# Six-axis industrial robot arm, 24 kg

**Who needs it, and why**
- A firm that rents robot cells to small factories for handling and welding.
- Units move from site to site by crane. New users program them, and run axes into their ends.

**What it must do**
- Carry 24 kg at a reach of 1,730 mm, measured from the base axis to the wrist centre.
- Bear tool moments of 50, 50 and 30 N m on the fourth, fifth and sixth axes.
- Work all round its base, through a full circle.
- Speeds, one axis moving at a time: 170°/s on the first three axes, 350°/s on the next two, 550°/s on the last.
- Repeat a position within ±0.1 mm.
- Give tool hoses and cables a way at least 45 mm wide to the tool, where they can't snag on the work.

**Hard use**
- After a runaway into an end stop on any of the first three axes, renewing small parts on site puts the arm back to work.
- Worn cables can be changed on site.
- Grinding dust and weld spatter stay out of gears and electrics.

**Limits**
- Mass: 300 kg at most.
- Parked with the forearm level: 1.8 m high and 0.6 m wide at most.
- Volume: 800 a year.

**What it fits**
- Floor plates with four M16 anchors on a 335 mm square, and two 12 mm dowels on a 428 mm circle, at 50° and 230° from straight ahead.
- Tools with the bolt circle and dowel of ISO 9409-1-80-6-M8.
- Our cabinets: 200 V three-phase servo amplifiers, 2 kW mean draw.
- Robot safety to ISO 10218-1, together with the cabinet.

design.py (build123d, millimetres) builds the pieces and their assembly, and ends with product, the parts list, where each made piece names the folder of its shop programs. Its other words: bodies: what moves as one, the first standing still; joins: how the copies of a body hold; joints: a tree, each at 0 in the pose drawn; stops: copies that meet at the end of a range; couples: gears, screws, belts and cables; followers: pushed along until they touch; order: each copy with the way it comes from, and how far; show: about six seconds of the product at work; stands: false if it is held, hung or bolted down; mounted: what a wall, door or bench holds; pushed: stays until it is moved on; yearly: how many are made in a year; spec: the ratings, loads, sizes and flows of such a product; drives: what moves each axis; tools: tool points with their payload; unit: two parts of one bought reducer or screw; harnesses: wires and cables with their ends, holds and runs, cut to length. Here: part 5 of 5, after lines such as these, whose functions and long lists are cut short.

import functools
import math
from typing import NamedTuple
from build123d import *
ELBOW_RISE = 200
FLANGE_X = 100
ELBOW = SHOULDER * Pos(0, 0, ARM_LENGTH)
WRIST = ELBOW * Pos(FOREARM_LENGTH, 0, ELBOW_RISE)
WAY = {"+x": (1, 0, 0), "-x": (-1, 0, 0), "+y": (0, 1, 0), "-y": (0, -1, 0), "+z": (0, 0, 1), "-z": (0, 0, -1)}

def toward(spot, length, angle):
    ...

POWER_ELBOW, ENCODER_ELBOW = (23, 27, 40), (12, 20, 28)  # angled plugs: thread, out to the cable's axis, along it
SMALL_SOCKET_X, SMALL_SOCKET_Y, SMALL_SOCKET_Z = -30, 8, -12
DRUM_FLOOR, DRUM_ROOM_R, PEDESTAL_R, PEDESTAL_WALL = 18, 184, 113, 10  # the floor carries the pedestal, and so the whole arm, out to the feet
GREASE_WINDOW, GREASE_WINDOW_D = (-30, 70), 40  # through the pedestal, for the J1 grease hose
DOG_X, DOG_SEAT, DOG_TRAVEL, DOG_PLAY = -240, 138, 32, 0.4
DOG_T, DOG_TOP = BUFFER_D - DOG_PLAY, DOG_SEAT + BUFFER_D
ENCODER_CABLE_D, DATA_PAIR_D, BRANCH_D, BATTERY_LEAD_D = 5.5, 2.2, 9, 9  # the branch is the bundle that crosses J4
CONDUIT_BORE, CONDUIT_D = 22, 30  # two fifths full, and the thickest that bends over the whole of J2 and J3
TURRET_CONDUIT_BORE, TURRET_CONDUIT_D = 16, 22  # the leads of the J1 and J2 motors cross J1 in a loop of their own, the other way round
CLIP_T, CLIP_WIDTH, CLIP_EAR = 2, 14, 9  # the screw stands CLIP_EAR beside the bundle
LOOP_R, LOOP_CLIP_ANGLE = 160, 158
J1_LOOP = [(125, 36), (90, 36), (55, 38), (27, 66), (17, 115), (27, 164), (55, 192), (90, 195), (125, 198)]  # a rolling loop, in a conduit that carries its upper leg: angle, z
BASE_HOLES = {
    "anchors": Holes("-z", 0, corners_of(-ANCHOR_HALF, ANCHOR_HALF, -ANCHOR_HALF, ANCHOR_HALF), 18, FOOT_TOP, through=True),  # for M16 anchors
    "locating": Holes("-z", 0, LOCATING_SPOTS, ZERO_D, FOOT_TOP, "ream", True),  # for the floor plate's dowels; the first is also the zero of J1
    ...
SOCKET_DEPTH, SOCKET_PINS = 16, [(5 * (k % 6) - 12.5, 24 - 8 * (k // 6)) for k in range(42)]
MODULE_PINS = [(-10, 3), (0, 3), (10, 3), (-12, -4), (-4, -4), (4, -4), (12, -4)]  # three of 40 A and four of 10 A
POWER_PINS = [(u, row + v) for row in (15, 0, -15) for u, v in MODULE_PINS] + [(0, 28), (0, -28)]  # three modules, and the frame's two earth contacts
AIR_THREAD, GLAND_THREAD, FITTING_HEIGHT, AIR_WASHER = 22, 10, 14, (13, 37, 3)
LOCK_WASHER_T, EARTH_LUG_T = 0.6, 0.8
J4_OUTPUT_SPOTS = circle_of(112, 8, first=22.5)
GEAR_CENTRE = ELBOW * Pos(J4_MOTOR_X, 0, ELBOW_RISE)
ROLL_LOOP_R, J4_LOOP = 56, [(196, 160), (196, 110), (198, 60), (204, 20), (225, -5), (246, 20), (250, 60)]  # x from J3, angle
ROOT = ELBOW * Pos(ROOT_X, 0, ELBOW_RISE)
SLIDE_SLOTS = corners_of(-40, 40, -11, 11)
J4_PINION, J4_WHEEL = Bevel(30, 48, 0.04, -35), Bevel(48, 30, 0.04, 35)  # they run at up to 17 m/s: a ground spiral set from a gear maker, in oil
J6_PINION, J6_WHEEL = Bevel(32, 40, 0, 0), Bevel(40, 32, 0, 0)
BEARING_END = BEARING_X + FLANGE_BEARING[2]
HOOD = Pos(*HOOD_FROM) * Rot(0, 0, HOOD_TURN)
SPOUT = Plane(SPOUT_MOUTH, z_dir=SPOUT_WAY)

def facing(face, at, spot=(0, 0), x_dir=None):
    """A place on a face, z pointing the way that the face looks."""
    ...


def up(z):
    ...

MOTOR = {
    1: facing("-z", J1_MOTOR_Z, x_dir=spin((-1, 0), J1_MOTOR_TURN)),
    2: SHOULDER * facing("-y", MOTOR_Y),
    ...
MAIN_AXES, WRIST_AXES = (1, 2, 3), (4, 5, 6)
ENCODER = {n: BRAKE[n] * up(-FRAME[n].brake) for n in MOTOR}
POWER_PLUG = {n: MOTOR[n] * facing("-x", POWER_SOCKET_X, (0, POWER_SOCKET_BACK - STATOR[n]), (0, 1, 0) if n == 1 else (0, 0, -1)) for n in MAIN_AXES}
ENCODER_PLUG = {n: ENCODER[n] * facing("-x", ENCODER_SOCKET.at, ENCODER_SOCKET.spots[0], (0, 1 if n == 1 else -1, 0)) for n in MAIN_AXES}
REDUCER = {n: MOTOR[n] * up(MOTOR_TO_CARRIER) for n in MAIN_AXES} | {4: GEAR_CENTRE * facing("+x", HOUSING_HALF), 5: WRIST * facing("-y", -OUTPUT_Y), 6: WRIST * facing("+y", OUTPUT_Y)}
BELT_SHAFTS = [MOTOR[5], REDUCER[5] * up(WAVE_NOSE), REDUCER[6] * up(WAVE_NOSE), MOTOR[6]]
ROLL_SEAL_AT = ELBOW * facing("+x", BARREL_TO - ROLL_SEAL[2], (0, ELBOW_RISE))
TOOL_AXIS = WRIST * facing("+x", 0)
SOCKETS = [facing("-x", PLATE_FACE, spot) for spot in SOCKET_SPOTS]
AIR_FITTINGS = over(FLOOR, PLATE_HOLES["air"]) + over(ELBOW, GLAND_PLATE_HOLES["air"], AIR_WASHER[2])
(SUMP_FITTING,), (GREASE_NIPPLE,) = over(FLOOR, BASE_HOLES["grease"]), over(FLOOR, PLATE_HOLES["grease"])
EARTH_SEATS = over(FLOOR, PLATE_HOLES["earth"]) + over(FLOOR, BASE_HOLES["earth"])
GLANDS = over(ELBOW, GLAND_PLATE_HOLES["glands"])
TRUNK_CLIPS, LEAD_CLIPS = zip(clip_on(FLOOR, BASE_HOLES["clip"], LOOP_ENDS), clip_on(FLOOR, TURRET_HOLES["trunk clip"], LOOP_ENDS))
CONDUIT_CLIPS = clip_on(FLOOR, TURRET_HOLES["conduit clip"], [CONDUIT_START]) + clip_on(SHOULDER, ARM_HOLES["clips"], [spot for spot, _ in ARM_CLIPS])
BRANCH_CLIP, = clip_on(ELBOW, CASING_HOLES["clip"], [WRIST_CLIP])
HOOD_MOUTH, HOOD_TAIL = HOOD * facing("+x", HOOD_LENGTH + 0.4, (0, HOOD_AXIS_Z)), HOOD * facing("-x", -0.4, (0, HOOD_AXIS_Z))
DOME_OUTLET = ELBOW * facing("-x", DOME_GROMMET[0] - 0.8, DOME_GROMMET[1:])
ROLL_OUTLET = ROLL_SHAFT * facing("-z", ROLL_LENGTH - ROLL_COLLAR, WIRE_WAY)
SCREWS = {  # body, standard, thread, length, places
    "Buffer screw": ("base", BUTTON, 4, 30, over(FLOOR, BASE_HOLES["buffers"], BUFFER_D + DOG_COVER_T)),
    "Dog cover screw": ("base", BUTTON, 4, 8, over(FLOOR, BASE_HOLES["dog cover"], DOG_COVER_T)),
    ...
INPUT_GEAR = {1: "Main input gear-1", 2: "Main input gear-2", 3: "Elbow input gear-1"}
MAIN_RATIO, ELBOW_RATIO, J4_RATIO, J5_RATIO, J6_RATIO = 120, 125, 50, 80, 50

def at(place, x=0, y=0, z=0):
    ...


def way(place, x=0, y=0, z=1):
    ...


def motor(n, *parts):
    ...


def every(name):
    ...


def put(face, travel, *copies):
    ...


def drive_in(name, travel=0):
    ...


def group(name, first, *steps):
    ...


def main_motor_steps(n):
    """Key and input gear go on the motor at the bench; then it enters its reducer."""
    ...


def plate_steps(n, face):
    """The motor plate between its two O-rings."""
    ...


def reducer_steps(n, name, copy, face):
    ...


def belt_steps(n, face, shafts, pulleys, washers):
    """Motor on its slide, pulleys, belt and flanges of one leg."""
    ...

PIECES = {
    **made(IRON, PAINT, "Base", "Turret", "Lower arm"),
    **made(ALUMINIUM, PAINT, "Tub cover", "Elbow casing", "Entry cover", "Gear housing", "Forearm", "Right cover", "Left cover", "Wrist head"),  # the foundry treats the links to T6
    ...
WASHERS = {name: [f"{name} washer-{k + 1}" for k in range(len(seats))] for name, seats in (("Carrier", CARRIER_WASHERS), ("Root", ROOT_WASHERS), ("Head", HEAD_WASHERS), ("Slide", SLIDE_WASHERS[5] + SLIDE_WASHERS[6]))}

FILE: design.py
BODIES = {
    "base": ["Base-1"],
    "dog": ["Stop dog-1"],
    "turret": ["Turret-1", "Tub cover-1", "Cable guard-1", "Motor plate-1", "Motor plate-2", *motor(1), *motor(2), "Main reducer carrier-1", "Main reducer carrier-2",
               "Main carrier ring-1", "Main carrier ring-2", "Stop pad-1", "Stop pad-2", "Trunk clip-2", "Lead clip-2", "Conduit clip-1", "Hood grommet-1", "Hood plug-1",
               "Power plug-1", "Power plug-2", "Encoder plug-1", "Encoder plug-2", "Motor ring-1", "Motor ring-2", "Plate ring-1", "Plate ring-2"],
    "lower arm": ["Lower arm-1", "Arm cover-1", "Main reducer case-2", "Main case ring-2", "Elbow reducer case-1", "Elbow case ring-1", "Conduit clip-2", "Conduit clip-3"],
    "casing": ["Elbow casing-1", "Entry cover-1", "Gland plate-1", "Gear housing-1", "Liner seal-1", *motor(3), *motor(4), "Elbow reducer carrier-1", "Elbow carrier ring-1", "Elbow motor ring-1", "J4 reducer case-1",
               "Roll bearing outer-1", "Roll seal-1", "Air fitting-2", "Air washer-1", "Gland-1", "Signal gland-1", "Branch clip-1", "Conduit fitting-1", "Dome grommet-1", "Power plug-3", "Encoder plug-3",
               "Lock nut-3", "Stop pad-3", "Stop pad-4", "Barrel glide tape-1", "Carrier dowel-1", "Housing ring-1", "J4 motor ring-1", "J4 vent plug-1", *WASHERS["Carrier"]],
    "forearm": ["Forearm-1", "Roll shaft-1", "Right cover-1", "Left cover-1", "Motor slide-1", "Motor slide-2", *motor(5), *motor(6), "J4 flexspline-1", "J5 reducer case-1",
                "J6 reducer case-1", "J5 belt-1", "J6 belt-1", "Roll bearing inner-1", "Ear bearing inner-1", "Roll grommet-1", "Liner-1", "Root dowel-1",
                "Seal sleeve-1", "Roll shaft ring-1", "Tip pillar-1", "Tip pillar-2", *WASHERS["Root"], *WASHERS["Slide"]],
    "head": ["Wrist head-1", "Bearing cap-1", "J5 flexspline-1", "Ear bearing outer-1", "Flange bearing outer-1", "Flange seal-1", "End cap-1", "Bearing shim-1", "Head liner-1", "Head dowel-1", *WASHERS["Head"]],
    "flange": ["Tool flange-1", "J6 bevel wheel-1", "J6 wheel shim-1", "Flange bearing inner-1", "Liner seal-2"],
    **{f"J{n} rotor": [*motor(n, "rotor"), f"Large key-{n}", INPUT_GEAR[n]] for n in MAIN_AXES},
    "J4 rotor": [*motor(4, "rotor"), "Small key-5", "J4 pinion shim-1", "J4 bevel pinion-1"],
    "J4 input": ["J4 wave generator-1", "J4 wheel shim-1", "J4 bevel wheel-1"],
    "J5 rotor": [*motor(5, "rotor"), "Small key-1", "Small pulley-1", "Pulley flange-1", "Pulley screw-1"],
    "J5 input": ["J5 wave generator-1", "Small key-2", "Middle pulley-1", "Pulley flange-2", "Pulley screw-2"],
    "J6 input": ["J6 wave generator-1", "Small key-3", "Small pulley-2", "Pulley flange-3", "Pulley screw-3"],
    "J6 rotor": [*motor(6, "rotor"), "Small key-4", "Large pulley-1", "Pulley flange-4", "Pulley screw-4"],
    "J6 pinion": ["J6 flexspline-1", "J6 bevel pinion-1", "Gear shim-1"],
}

ORDER = [  # the P-clips are screwed down only as the harness is laid in them
    {"put": ["Base-1"]}, put("-z", 150, "Sump fitting-1"), put("+z", 15, "Battery grommet-1"), put("-x", 40, "Earth lock washer-2"), drive_in("Base earth screw"),
    put("+z", 200, "Floor glide-1"), put("+z", 200, "Drum glide tape-1", "Pedestal glide tape-1"),
    *reducer_steps(1, "Main", 1, "+z"),
    put("+z", 25, "Dog buffer-1", "Dog buffer-2", "Stop dog-1"), put("+z", 20, "Dog cover-1"), drive_in("Dog cover screw"), drive_in("Buffer screw"),
    put("+z", 200, "Trunk clip-1", "Lead clip-1"), drive_in("Floor clip screw"),
    put("+z", 120, "Turret-1"), drive_in("J1 carrier screw"), *plate_steps(1, "+z"), *main_motor_steps(1),
    put("+z", 120, "Trunk clip-2", "Lead clip-2"), drive_in("Tub clip screw"), put("+z", 60, "Conduit clip-1"), drive_in("Trough clip screw"),
    put("-y", 40, "Stop pad-1", "Stop pad-2"),
    group("arm", ["Lower arm-1"], *reducer_steps(2, "Main", 2, "+y"), *reducer_steps(3, "Elbow", 1, "+y"), drive_in("Arm grease plug")),
    put("-y", 30, "@arm"), drive_in("J2 carrier screw"), *plate_steps(2, "+y"), *main_motor_steps(2),
    put("-y", 60, "Conduit clip-2", "Conduit clip-3"), drive_in("Arm clip screw"),
    group("casing", ["Elbow casing-1"], put("-y", 40, "Stop pad-3", "Stop pad-4"), put("-y", 20, "Carrier dowel-1"), put("-x", 130, "Barrel glide tape-1")),  # a keyed punch sets each diamond pin's lands square to its radius
    put("+y", 40, "@casing"), put("+y", 30, *WASHERS["Carrier"]), drive_in("J3 carrier screw"),
    put("+y", 30, "Elbow motor ring-1"), *main_motor_steps(3), drive_in("Casing plug"),
    group("roll shaft", ["Roll shaft-1"], put("-x", 20, "Liner-1"), put("+x", 20, "Root dowel-1")),
    group("roll drive", ["J4 reducer case-1", "J4 flexspline-1", "J4 wave generator-1"], put("+x", 10, "Roll shaft ring-1"), put("+x", 130, "@roll shaft"),
          *({"put": [screw], "path": [[30, 0, 0], [0, *spot]]} for screw, spot in zip(every("Roll shaft screw"), J4_OUTPUT_SPOTS)),  # set in from the side; the driver passes the collar
          put("+x", 40, "Roll bearing outer-1", "Roll bearing inner-1"), put("+x", 30, "Seal sleeve-1"),  # on the press, with a split plate behind the shaft's collar
          put("-x", 90, "J4 wheel shim-1"), put("-x", 90, "J4 bevel wheel-1"), drive_in("J4 wheel screw")),
    put("-x", 180, "@roll drive"), drive_in("J4 case screw"), put("+x", 20, "Roll seal-1"), put("-x", 100, "Housing ring-1"),  # the bearing lines the reducer up before it is screwed
    group("J4 drive", ["Gear housing-1"], put("+x", 90, "Liner seal-1"), group("J4 motor", motor(4) + motor(4, "rotor"), put("+y", 30, "J4 pinion shim-1"), put("+x", 20, "Small key-5")),
          put("-y", 10, "J4 motor ring-1"), put("-y", 40, "@J4 motor"), drive_in("J4 motor screw", 140),
          {"put": ["J4 bevel pinion-1"], "path": [[0, 28, 0], [90, 0, 0]]}, drive_in("J4 set screw", 60), put("+z", 15, "J4 oil plug-1"), put("-z", 15, "J4 oil plug-2"), put("+y", 15, "J4 vent plug-1")),
    put("-x", 90, "@J4 drive"), drive_in("Housing screw"),
    put("-y", 40, "Branch clip-1"), drive_in("Barrel clip screw"),
    put("+x", 20, "Forearm-1"), put("+x", 20, *WASHERS["Root"]), drive_in("Root screw"),
    group("head", ["Wrist head-1"], put("-y", 25, "Head dowel-1"), put("+y", 20, "Ear bearing outer-1", "Ear bearing inner-1")), put("+x", 130, "@head"),
    put("-y", 70, "J5 reducer case-1", "J5 flexspline-1", "J5 wave generator-1"), drive_in("J5 case screw"), put("+y", 20, *WASHERS["Head"]), drive_in("Head screw"), put("+y", 80, "End cap-1"),
    group("J6 reducer", ["J6 reducer case-1", "J6 flexspline-1", "J6 wave generator-1"], put("-y", 10, "Gear shim-1"), put("-y", 10, "J6 bevel pinion-1"), drive_in("J6 pinion screw")),
    put("+y", 80, "@J6 reducer"), drive_in("J6 case screw"),
    group("spindle", ["Bearing cap-1"], put("+x", 20, "Flange seal-1"), put("-x", 20, "Bearing shim-1"), put("-x", 20, "Flange bearing outer-1", "Flange bearing inner-1"), put("+x", 50, "Tool flange-1"),
          put("-x", 20, "J6 wheel shim-1"), group("J6 wheel", ["J6 bevel wheel-1"], put("+x", 20, "Liner seal-2")), put("-x", 20, "@J6 wheel"), drive_in("Flange screw")),
    # The cap's screws, tightened crosswise, draw the wheel into mesh. With the side covers off, the fork's tips must open by 0.35 to 0.45; else the gear shim is changed
    put("+x", 80, "Head liner-1"), put("+x", 80, "@spindle"), drive_in("Cap screw"), drive_in("Head grease plug"), drive_in("Head vent plug"),
    *belt_steps(5, "-y", (1, 2), ("Small pulley-1", "Middle pulley-1"), WASHERS["Slide"][:len(SLIDE_SLOTS)]),
    *belt_steps(6, "+y", (4, 3), ("Large pulley-1", "Small pulley-2"), WASHERS["Slide"][len(SLIDE_SLOTS):]), {"put": ["Roll grommet-1"], "path": [[-50, 0, 0], [0, -110, 0]]},
    put("+z", 20, *(f"Spacer-{k}" for k in range(1, 5))), put("+z", 20, "Battery board-1"), drive_in("Board screw"),
    *(put(way(POWER_PLUG[n]), 12, f"Power plug-{n}", f"Encoder plug-{n}") for n in MAIN_AXES),
    group("sockets", ["Connector plate-1"], put("-x", 30, "Power socket-1", "Wrist power socket-1", "Encoder socket-1", "Air fitting-1", "Grease nipple-1"), put("+x", 25, "Lock nut-1", "Lock nut-2", "Earth lock washer-1"),
          drive_in("Socket screw"), drive_in("Earth screw")),
    put("-x", 40, "@sockets"), drive_in("Plate screw"),
    put("+z", 20, "Pillar-1", "Pillar-2"), put("+z", 70, "Battery box-1"), put("+z", 20, "Battery lid-1"), drive_in("Battery lid screw"),
    group("hood", ["Tub cover-1"], put(way(HOOD_TAIL), 15, "Hood plug-1")),
    put("+z", 30, "@hood"), drive_in("Tub cover screw"), put(way(HOOD_MOUTH), 10, "Hood grommet-1"), put("-y", 20, "Cable guard-1"), drive_in("Guard screw"),
    put("-y", 20, "Arm cover-1"), drive_in("Arm cover screw"),
    # The entry cover is slipped over the harness's small upper plugs, and hangs on the conduit while the wrist's pairs are joined
    put("-y", 30, "Entry cover-1"), drive_in("Entry cover screw"), put(list(SPOUT.z_dir), 20, "Conduit fitting-1"), put("-x", 15, "Dome grommet-1"),
    group("glands", ["Gland plate-1"], put("+y", 10, "Air washer-1"), put("+y", 30, "Gland-1", "Signal gland-1", "Air fitting-2"), put("-y", 25, "Lock nut-3")), put("+y", 40, "@glands"), drive_in("Gland cover screw"),
    put("-y", 30, "Tip pillar-1", "Tip pillar-2"), put("-y", 20, "Right cover-1"), drive_in("Right cover screw"), drive_in("Tip cover screw"), put("+y", 20, "Left cover-1"), drive_in("Left cover screw"),
]


# ======== Wiring
# The cabinet holds the amplifiers, the brake relays and the two-channel stop circuit, which cuts the amplifiers and drops the brakes.
# Power socket: 200 V three-phase from amplifier n to motor n, on 40 A contacts (J1 and J3 9 A, 25 peak; J2 12.5 A, 37.5 peak), and 24 V, 0.8 A from brake relay n.
# Wrist power socket: the same for J4 to J6, on 10 A contacts (2.6 A, 7.8 peak; brakes 0.3 A).
# Encoder socket: 5 V, 0.15 A, a serial pair and the screen from amplifier n to encoder n. There the battery board's 3.6 V joins each screened cable as its third pair.
# One air line runs from the connector plate to the elbow. The leads of J3 and the wrist's harness part from the arm's at plug pairs in the elbow.

PHASE_WIRE = {1: ("AWG16", 9), 2: ("AWG14", 12.5), 3: ("AWG16", 9), **{n: ("AWG22", 2.6) for n in WRIST_AXES}}
MOTOR_CORES, ENCODER_CORES = 6, 7


def socket_end(copy, place, pins):
    return {"on": copy, "by": "ferrule", "at": at(place, z=-SOCKET_DEPTH), "out": way(place, z=-1), "pins": {str(k): at(place, *pin, -SOCKET_DEPTH) for k, pin in enumerate(pins, 1)}}


def pair_half(name, mate, side):
    """One half of a plug pair: the arm's harness leaves it toward z, side 1, and its mate the other way."""
    kind, place = PAIRS[name]
    return {"by": kind, "body": "casing", "at": at(place), "out": way(place, z=side), "row": way(place, 1, 0, 0), "mates": f"{mate}.{name}"}


def motor_ends(n):
    """Power and encoder plugs; those of J3 go on at the bench, once the leads are in their glands."""
    stator, encoder = motor(n, "stator", "encoder")
    fitted = {"fitted_in_place": n == 3, "keyed": "each lead reaches only its own socket"}
    if n in MAIN_AXES:
        plugs = (("m", stator, "Power", "M23 6", POWER_PLUG[n], POWER_ELBOW), ("e", encoder, "Encoder", "M12 8", ENCODER_PLUG[n], ENCODER_ELBOW))
        return {f"{end}{n}": {"on": unit, "drawn": f"{name} plug-{n}", "by": kind, "at": at(place, length, 0, rise), "out": way(place, 1, 0, 0), **fitted}
                for end, unit, name, kind, place, (_, rise, length) in plugs}
    return {f"{end}{n}": {"on": encoder, "by": kind, "at": at(ENCODER[n], SMALL_SOCKET_X, y, SMALL_SOCKET_Z), "out": way(MOTOR[n], -1, 0, 0), "row": way(MOTOR[n], 0, 1, 0), **fitted}
            for end, kind, y in (("m", "Micro-Fit 2x3", -SMALL_SOCKET_Y), ("e", "Nano-Fit 2x4", SMALL_SOCKET_Y))}


def in_clip(copy, place, d):
    return {"by": copy, "at": at(place, d / 2 + CLIP_EAR, 0, d / 2 + CLIP_T), "along": way(place, 0, 1, 0)}


def in_bore(copy, place, z):
    """A gland, or a slit grommet that is closed round the laid bundle."""
    return {"by": copy, "after": copy, "at": at(place, z=z), "along": way(place)}


def breakout(spot, along):
    return {"at": list(spot), "along": list(along)}


def round_j1(angle, z):
    return [*toward((0, 0), LOOP_R, angle), z]


def round_j4(x, angle):
    return at(ELBOW, x, *toward((0, ELBOW_RISE), ROLL_LOOP_R, angle))


def covered(cover, *via):
    return {"via": list(via), "cover": cover}


def motor_wires(n, start, end, skip=0, end_skip=0):
    """Phases, earth and brake between two ends, at each of which so many contacts come before them."""
    size, amps = PHASE_WIRE[n]
    brake, brake_size = 0.8 if n in MAIN_AXES else 0.3, size if n == 3 else "AWG22"
    cores = [(f"U{n}", size, "red", amps), (f"V{n}", size, "white", amps), (f"W{n}", size, "blue", amps), ("PE", size, "green-yellow", 0),
             (f"BRAKE{n}+", brake_size, "orange", brake), (f"BRAKE{n}-", brake_size, "black", brake)]
    return [[net, f"{start}.{skip + pin}", f"{end}.{end_skip + pin}", f"{gauge} PTFE flex 600 V {colour}", load] for pin, (net, gauge, colour, load) in enumerate(cores, 1)]


def encoder_cores(n, skip, end_skip):
    """Supply, data and battery pairs; the screen's drain wire has a contact at both ends."""
    cores = [(f"5V_{n}", "red", 0.15), (f"0V_{n}", "black", 0.15), (f"DATA{n}+", "blue", 0.02), (f"DATA{n}-", "white", 0.02), (f"BAT{n}", "brown", 0.001), ("BAT0", "grey", 0.001), (f"SCREEN{n}", "green", 0)]
    return [[net, str(skip + pin), str(end_skip + pin), colour, load] for pin, (net, colour, load) in enumerate(cores, 1)]


def encoder_cable(n, start, end, skip=0, end_skip=0):
    return {"kind": "3x2x0.14 screened twisted-pair robot cable", "d": ENCODER_CABLE_D, "from": start, "to": end, "cores": encoder_cores(n, skip, end_skip)}


def wrist_encoder_leads(n):
    """The loop round J4 is too tight for that cable: there the data pair is screened by itself, beside four loose wires."""
    cores = encoder_cores(n, ENCODER_CORES * (n - 5), 0)
    screened = [core for core in cores if core[0].startswith(("DATA", "SCREEN"))]
    loose = [core for core in cores if core not in screened]
    return {"cable": {"kind": "1x2x0.14 thin-wall ETFE screened twisted-pair robot cable", "d": DATA_PAIR_D, "from": "wrist signal", "to": f"e{n}", "cores": screened},
            "wires": [[net, f"wrist signal.{pin}", f"e{n}.{far}", f"AWG26 PTFE flex {colour}", load] for net, pin, far, colour, load in loose]}


def battery_wires(n):
    return [[net, f"battery.{2 * n - 1 + k}", f"signal.{ENCODER_CORES * (n - 1) + 5 + k}", f"AWG26 PTFE {colour}", 0.001] for k, (net, colour) in enumerate(((f"BAT{n}", "brown"), ("BAT0", "grey")))]


SLEEVE, CONDUIT = "turquoise sleeve", f"turquoise conduit {CONDUIT_BORE}"
PAIRS = {
    "J3 power": ("Mega-Fit 2x3", GLANDS[0] * facing("-z", -52)),
    "J3 signal": ("Nano-Fit 2x4", GLANDS[1] * facing("-z", -52)),
    "wrist power": ("Micro-Fit 2x6", ELBOW * facing("+z", 186, (244, -94))),
    "wrist signal": ("Nano-Fit 2x7", ELBOW * facing("+z", 186, (238, -116))),
}
HARNESS = {
    "name": "Arm",
    "after": "Battery board-1",
    "ends": {
        "power": socket_end("Power socket-1", SOCKETS[0], POWER_PINS),
        "small power": socket_end("Wrist power socket-1", SOCKETS[1], SOCKET_PINS),
        "signal": socket_end("Encoder socket-1", SOCKETS[2], SOCKET_PINS),
        **{end: {"on": screw, "by": "ring M5", "at": at(place, z=LOCK_WASHER_T), "out": [0, 0, 1], "row": way(place)}
           for end, screw, place in zip(("plate earth", "base earth"), ("Earth screw-1", "Base earth screw-1"), EARTH_SEATS)},
        "battery": {"board": "Battery board-1", "ref": "J1", "fitted_in_place": True},
        **{end: {"on": f"Air fitting-{k + 1}", "by": "fitting", "at": at(AIR_FITTINGS[k], z=-AIR_THREAD), "out": way(AIR_FITTINGS[k], z=-1)} for k, end in enumerate(("air in", "air out"))},
        **{name: end | {"after": "Entry cover-1", "exit": way(MOTOR[4])} for name, end in motor_ends(4).items()},
        **{name: pair_half(name, "Wrist" if "wrist" in name else name, 1) for name in PAIRS},
    },
    "holds": {
        "box": breakout((-205, 14, 45), (1, 0.3, 0)),
        "floor": in_clip("Trunk clip-1", TRUNK_CLIPS[0], CONDUIT_D),
        "bell": in_clip("Trunk clip-2", TRUNK_CLIPS[1], CONDUIT_D),
        "trough": in_clip("Conduit clip-1", CONDUIT_CLIPS[0], CONDUIT_D),
        "arm foot": in_clip("Conduit clip-2", CONDUIT_CLIPS[1], CONDUIT_D),
        "arm head": in_clip("Conduit clip-3", CONDUIT_CLIPS[2], CONDUIT_D),
        "spout": in_bore("Conduit fitting-1", ELBOW * SPOUT.location, -2),
        "dome": breakout(at(ELBOW, 186, -122, 146), (0.45, 0.85, 0.25)),
        "outlet": in_bore("Dome grommet-1", DOME_OUTLET, -2),
        "roll motor": breakout(at(GEAR_CENTRE, 36, -150, 6), (0, -1, -0.3)),
        "neck": breakout(at(ELBOW, 204, -34, 108), (-0.4, 0, -0.9)),
    },

    "runs": [
        ["power", 150, "box"], ["small power", 135, "box"], ["signal", 115, "box"], ["plate earth", 180, "box"], ["base earth", 175, "box"], ["air in", 170, "box"],
        covered("twisted", "battery", 190, [*BASE_HOLES["battery lead"].spots[0], 170], [*BASE_HOLES["battery lead"].spots[0], 125], "signal"),
        covered("braid", "box", 79, "floor"),
        covered(f"conduit {CONDUIT_BORE}", "floor", 885, *(round_j1(*spot) for spot in J1_LOOP), "bell"),
        covered("braid", "bell", 525, [-172, 0, 215], [-165, -80, 238], [-120, -160, 240], [-50, -215, 244], [50, -230, 244], "trough"),
        covered(CONDUIT, "trough", 487, [128, -233, 370], [144, -228, 500], [136, -224, 620], "arm foot"),
        covered(CONDUIT, "arm foot", 133, "arm head"),
        covered(CONDUIT, "arm head", 563, [130, -226, 1184], [160, -228, 1268], [226, -204, 1335], "spout"),
        covered("braid", "spout", 65, "dome"),
        covered("sleeve", "dome", 105, at(ELBOW, 198, -106, 190), "outlet"), covered(SLEEVE, "outlet", 59, "roll motor"), covered(SLEEVE, "roll motor", 39, "m4"), covered(SLEEVE, "roll motor", 36, "e4"),
        covered("sleeve", "dome", 165, at(ELBOW, 200, -95, 200), at(ELBOW, 222, -94, 228), "wrist power"),
        covered("sleeve", "dome", 165, at(ELBOW, 192, -124, 200), at(ELBOW, 214, -124, 228), "wrist signal"),
        covered("braid", "dome", 125, at(ELBOW, 212, -60, 143), "neck"), ["neck", 135, "air out"],
        covered("sleeve", "neck", 85, "J3 power"), ["neck", 155, "J3 signal"],
    ],
    "wires": [wire for wires in (
        motor_wires(3, "power", "J3 power", 2 * len(MODULE_PINS)),
        *(motor_wires(n, "small power", end, MOTOR_CORES * (n - 4), MOTOR_CORES * (n == 6)) for n, end in zip(WRIST_AXES, ("m4", "wrist power", "wrist power"))),
        *map(battery_wires, MOTOR),
        [["PE", f"power.{len(POWER_PINS) - k}", f"{end}.1", "AWG14 PTFE green-yellow"] for k, end in enumerate(("plate earth", "base earth"))]) for wire in wires],
    "cables": [encoder_cable(n, "signal", end, ENCODER_CORES * (n - 1), ENCODER_CORES * (n == 6)) for n, end in enumerate(("J3 signal", "e4", "wrist signal", "wrist signal"), 3)]
    + [{"kind": "PU hose 6x4", "d": 6, "from": "air in", "to": "air out"}],
}

TURRET_HARNESS = {  # it is made up with the arm's, whose sockets it shares
    "name": "Turret",
    "after": "Battery board-1",
    "ends": {**{name: HARNESS["ends"][name] for name in ("power", "signal")}, **motor_ends(1), **motor_ends(2)},
    "holds": {
        "box": breakout((-205, -14, 42), (1, -0.3, 0)),
        "floor": in_clip("Lead clip-1", LEAD_CLIPS[0], TURRET_CONDUIT_D),
        "bell": in_clip("Lead clip-2", LEAD_CLIPS[1], TURRET_CONDUIT_D),
        "hood": in_bore("Hood grommet-1", HOOD_MOUTH, -2),
        "deck": breakout((-35, 142, 330), (1, 0.2, 0.8)),
    },
    "runs": [
        ["power", 110, "box"], ["signal", 125, "box"],
        covered("braid", "box", 79, "floor"),
        covered(f"conduit {TURRET_CONDUIT_BORE}", "floor", 895, *(round_j1(-angle, z) for angle, z in J1_LOOP), "bell"),
        covered("sleeve", "bell", 240, [-155, -20, 215], at(HOOD, 5, 0, 268), at(HOOD, 40, 0, 298), "hood"),
        covered(SLEEVE, "hood", 62, "deck"),
        covered(SLEEVE, "deck", 95, "m1"), covered(SLEEVE, "deck", 160, "e1"), covered(SLEEVE, "deck", 230, [30, 150, 440], "m2"), covered(SLEEVE, "deck", 205, "e2"),
    ],
    "wires": [wire for n in (1, 2) for wire in motor_wires(n, "power", f"m{n}", len(MODULE_PINS) * (n - 1))],
    "cables": [encoder_cable(n, "signal", f"e{n}", ENCODER_CORES * (n - 1)) for n in (1, 2)],
}

ELBOW_POWER_LEAD = {
    "name": "J3 power",
    "after": "@glands",
    "ends": {"J3 power": pair_half("J3 power", "Arm", -1), "m3": motor_ends(3)["m3"]},
    "holds": {"gland": in_bore("Gland-1", GLANDS[0], 5)},
    "runs": [covered("sleeve", "J3 power", 45, "gland"), covered(SLEEVE, "gland", 370, at(ELBOW, 130, 100, 64), at(ELBOW, 0, 105, 60), at(ELBOW, -85, 95, 20), "m3")],
    "wires": motor_wires(3, "J3 power", "m3"),
}

ELBOW_SIGNAL_LEAD = {
    "name": "J3 signal",
    "after": "@glands",
    "ends": {"J3 signal": pair_half("J3 signal", "Arm", -1), "e3": motor_ends(3)["e3"]},
    "holds": {"gland": in_bore("Signal gland-1", GLANDS[1], 5)},
    "runs": [covered("sleeve", "J3 signal", 50, "gland"), covered(SLEEVE, "gland", 295, at(ELBOW, 90, 100, -25), at(ELBOW, 20, 90, -70), at(ELBOW, -45, 87, -68), "e3")],
    "cables": [encoder_cable(3, "J3 signal", "e3")],
}

WRIST_HARNESS = {
    "name": "Wrist",
    "after": "J6 belt-1",
    "ends": {**{name: pair_half(name, "Arm", -1) for name in ("wrist power", "wrist signal")}, **motor_ends(5), **motor_ends(6)},
    "holds": {
        "barrel": in_clip("Branch clip-1", BRANCH_CLIP, BRANCH_D),
        "root": in_bore("Roll grommet-1", ROLL_OUTLET, -4),
        "bridge": breakout(at(ROOT, 28, 0, 62), (0.3, 0.3, 1)),
    },
    "runs": [
        covered("sleeve", "wrist power", 110, at(ELBOW, 222, -88, 142), "barrel"), covered("sleeve", "wrist signal", 120, at(ELBOW, 218, -96, 138), "barrel"),
        covered("spiral", "barrel", 370, *(round_j4(*spot) for spot in J4_LOOP), "root"),
        covered("sleeve", "root", 62, "bridge"),
        *(covered("sleeve", "bridge", 62, end) for end in ("m5", "e5")),
        *(covered("sleeve", "bridge", 225, at(ROOT, 55, 52, 85), at(ROOT, 125, 52, 80), end) for end in ("m6", "e6")),
    ],
    "wires": [wire for n in (5, 6) for wire in motor_wires(n, "wrist power", f"m{n}", MOTOR_CORES * (n - 5)) + wrist_encoder_leads(n)["wires"]],
    "cables": [wrist_encoder_leads(n)["cable"] for n in (5, 6)],
}

GREASE_LINE = {
    "name": "J1 grease",
    "after": "Battery board-1",
    "ends": {"nipple": {"on": "Grease nipple-1", "by": "fitting", "at": at(GREASE_NIPPLE, z=-AIR_THREAD), "out": way(GREASE_NIPPLE, z=-1)},
             "sump": {"on": "Sump fitting-1", "by": "fitting", "at": at(SUMP_FITTING, z=FITTING_HEIGHT), "out": way(SUMP_FITTING)}},
    "runs": [["nipple", 370, [-200, -70, 85], [-PEDESTAL_R, *GREASE_WINDOW], [-35, -8, 75], "sump"]],
    "cables": [{"kind": "PA hose 6x4", "d": 6, "from": "nipple", "to": "sump"}],
}


def hinge(name, on, moves, place, axis, travel=None, **more):
    return {"name": name, "type": "hinge", "on": on, "moves": moves, "at": at(place), "axis": list(WAY[axis]), **({"range": list(travel)} if travel else {}), **more}


def drive(n, rated, peak, speed, **more):
    return {"joint": f"J{n}", "by": motor(n, "stator", "rotor"), "rated": rated, "peak": peak, "speed": speed, "brake": True, **more}


def pose(seconds, *angles):
    return {"move": {f"J{n + 1}": angle for n, angle in enumerate(angles)}, "seconds": seconds}


product = {
    "name": "Six-axis hollow-wrist robot arm, 24 kg, 1730 mm",
    "yearly": 800,
    "pieces": PIECES,
    "bodies": {body: copies + [copy for name in SCREWS if SCREWS[name][0] == body for copy in every(name)] for body, copies in BODIES.items()},
    "joins": [[*pair, "press"] for pair in (
        ("Roll bearing inner-1", "Roll shaft-1"), ("Seal sleeve-1", "Roll shaft-1"), ("Roll seal-1", "Elbow casing-1"), ("Ear bearing outer-1", "Wrist head-1"),
        ("Liner seal-2", "J6 bevel wheel-1"), ("Flange seal-1", "Bearing cap-1"), ("End cap-1", "Wrist head-1"), ("Conduit fitting-1", "Entry cover-1"),
        ("Hood grommet-1", "Tub cover-1"), ("Hood plug-1", "Tub cover-1"), ("Dome grommet-1", "Entry cover-1"), ("Roll grommet-1", "Roll shaft-1"), ("Battery grommet-1", "Base-1"),
        ("Liner seal-1", "Gear housing-1"), ("Root dowel-1", "Roll shaft-1"), ("Stop pad-1", "Turret-1"), ("Stop pad-2", "Turret-1"), ("Stop pad-3", "Elbow casing-1"), ("Stop pad-4", "Elbow casing-1"),
        ("Carrier dowel-1", "Elbow casing-1"), ("Head dowel-1", "Wrist head-1"))]
    + [[*pair, "glue"] for pair in (  # the liners take a retaining compound, which also seals them
        ("Liner-1", "Roll shaft-1"), ("Head liner-1", "Wrist head-1"), ("Floor glide-1", "Base-1"), ("Drum glide tape-1", "Base-1"), ("Pedestal glide tape-1", "Base-1"), ("Barrel glide tape-1", "Elbow casing-1"))],
    "joints": [
        hinge("J1", "base", "turret", REDUCER[1] * up(30), "+z", (-180, 180)),
        hinge("J2", "turret", "lower arm", REDUCER[2] * up(30), "+y", (-105, 155)),
        hinge("J3", "lower arm", "casing", REDUCER[3] * up(30), "-y", (-86, 160)),
        hinge("J4", "casing", "forearm", ROLL_SEAL_AT, "+x", (-200, 200)),
        hinge("J5", "forearm", "head", WRIST, "-y", (-150, 150)),
        hinge("J6", "head", "flange", TOOL_AXIS * up(BEARING_END), "+x", (-455, 455)),
        {"name": "dog", "type": "slide", "on": "base", "moves": "dog", "at": [DOG_X, 0, DOG_SEAT + DOG_T / 2], "axis": [0, 1, 0], "range": [-DOG_TRAVEL, DOG_TRAVEL]},  # so J1 stops just past each half turn
        hinge("J1 rotor", "turret", "J1 rotor", MOTOR[1], "+z"),
        hinge("J2 rotor", "turret", "J2 rotor", MOTOR[2], "+y"),
        hinge("J3 rotor", "casing", "J3 rotor", MOTOR[3], "-y"),
        hinge("J4 input", "casing", "J4 input", REDUCER[4], "+x"),
        hinge("J4 rotor", "casing", "J4 rotor", MOTOR[4], "+y"),
        hinge("J5 input", "forearm", "J5 input", BELT_SHAFTS[1], "-y"),
        hinge("J5 rotor", "forearm", "J5 rotor", MOTOR[5], "-y"),
        hinge("J6 pinion", "head", "J6 pinion", REDUCER[6], "+y"),
        hinge("J6 input", "forearm", "J6 input", BELT_SHAFTS[2], "+y"),
        hinge("J6 rotor", "forearm", "J6 rotor", MOTOR[6], "+y"),
    ],
    "stops": [{"joint": "dog", "at": DOG_TRAVEL, "between": ["Stop dog-1", "Dog buffer-1"]}, {"joint": "dog", "at": -DOG_TRAVEL, "between": ["Stop dog-1", "Dog buffer-2"]}],
    "followers": [{"joint": "dog", "between": ["Stop dog-1", "Turret-1"], "pushed": True}],
    "couples": [
        {"follows": "J1 rotor", "drive": "J1", "ratio": MAIN_RATIO, "between": [INPUT_GEAR[1], "Main reducer carrier-1"], "unit": True},
        {"follows": "J2 rotor", "drive": "J2", "ratio": -MAIN_RATIO, "between": [INPUT_GEAR[2], "Main reducer case-2"], "unit": True},
        {"follows": "J3 rotor", "drive": "J3", "ratio": ELBOW_RATIO, "between": [INPUT_GEAR[3], "Elbow reducer carrier-1"], "unit": True},
        {"follows": "J4 input", "drive": "J4", "ratio": -J4_RATIO, "between": ["J4 wave generator-1", "J4 flexspline-1"], "unit": True},
        {"follows": "J4 rotor", "drive": "J4 input", "ratio": J4_WHEEL.teeth / J4_PINION.teeth, "between": ["J4 bevel pinion-1", "J4 bevel wheel-1"]},
        {"follows": "J5 input", "drive": "J5", "ratio": -J5_RATIO, "between": ["J5 wave generator-1", "J5 flexspline-1"], "unit": True},
        {"follows": "J5 rotor", "drive": "J5 input", "between": ["Small pulley-1", "Middle pulley-1"], "belt": "J5 belt-1"},
        {"follows": "J6 pinion", "drive": "J6", "ratio": -J6_WHEEL.teeth / J6_PINION.teeth, "between": ["J6 bevel pinion-1", "J6 bevel wheel-1"]},
        # The J6 reducer's case sits in the forearm, so its input also turns J6_RATIO times each turn of J5, which the controller adds
        {"follows": "J6 input", "drive": "J6 pinion", "ratio": -J6_RATIO, "between": ["J6 wave generator-1", "J6 flexspline-1"], "unit": True},
        {"follows": "J6 rotor", "drive": "J6 input", "between": ["Large pulley-1", "Small pulley-2"], "belt": "J6 belt-1"},
    ],
    "drives": [drive(1, 845, 2000, 197), drive(2, 1220, 2600, 190), drive(3, 412, 1029, 210), drive(4, 69, 205, 410), drive(5, 81, 178, 381), drive(6, 41, 88, 620, **{"with": "J5"})],
    "tools": [{"on": "Tool flange-1", "at": at(WRIST, FLANGE_X), "payload_kg": 24}],
    "order": ORDER,
    "harnesses": [HARNESS, TURRET_HARNESS, ELBOW_POWER_LEAD, ELBOW_SIGNAL_LEAD, WRIST_HARNESS, GREASE_LINE],
    "show": [
        pose(1.3, 65, 25, -5, 0, -60, 0), pose(0.6, 65, 42, -8, 0, -40, 90), pose(0.9, 20, -10, 15, 100, 45, 230),
        pose(1.3, -115, 25, 5, -100, -50, -230), pose(0.8, -115, 45, 0, 0, -45, -90), pose(1.3, 0, 0, 0, 0, 0, 0),
    ],
    "spec": {"grams": 268000, "volts": 200, "watts": 2000, "mates": [["Tool flange-1", "PCD 80"], ["Base-1", "holes 335"]],
             "loads": [{"joint": joint, "newton_metres": moment} for joint, moment in (("J4", 50), ("J5", 50), ("J6", 30))]},
    "stands": False,
    "mounted": ["Base-1"],
}
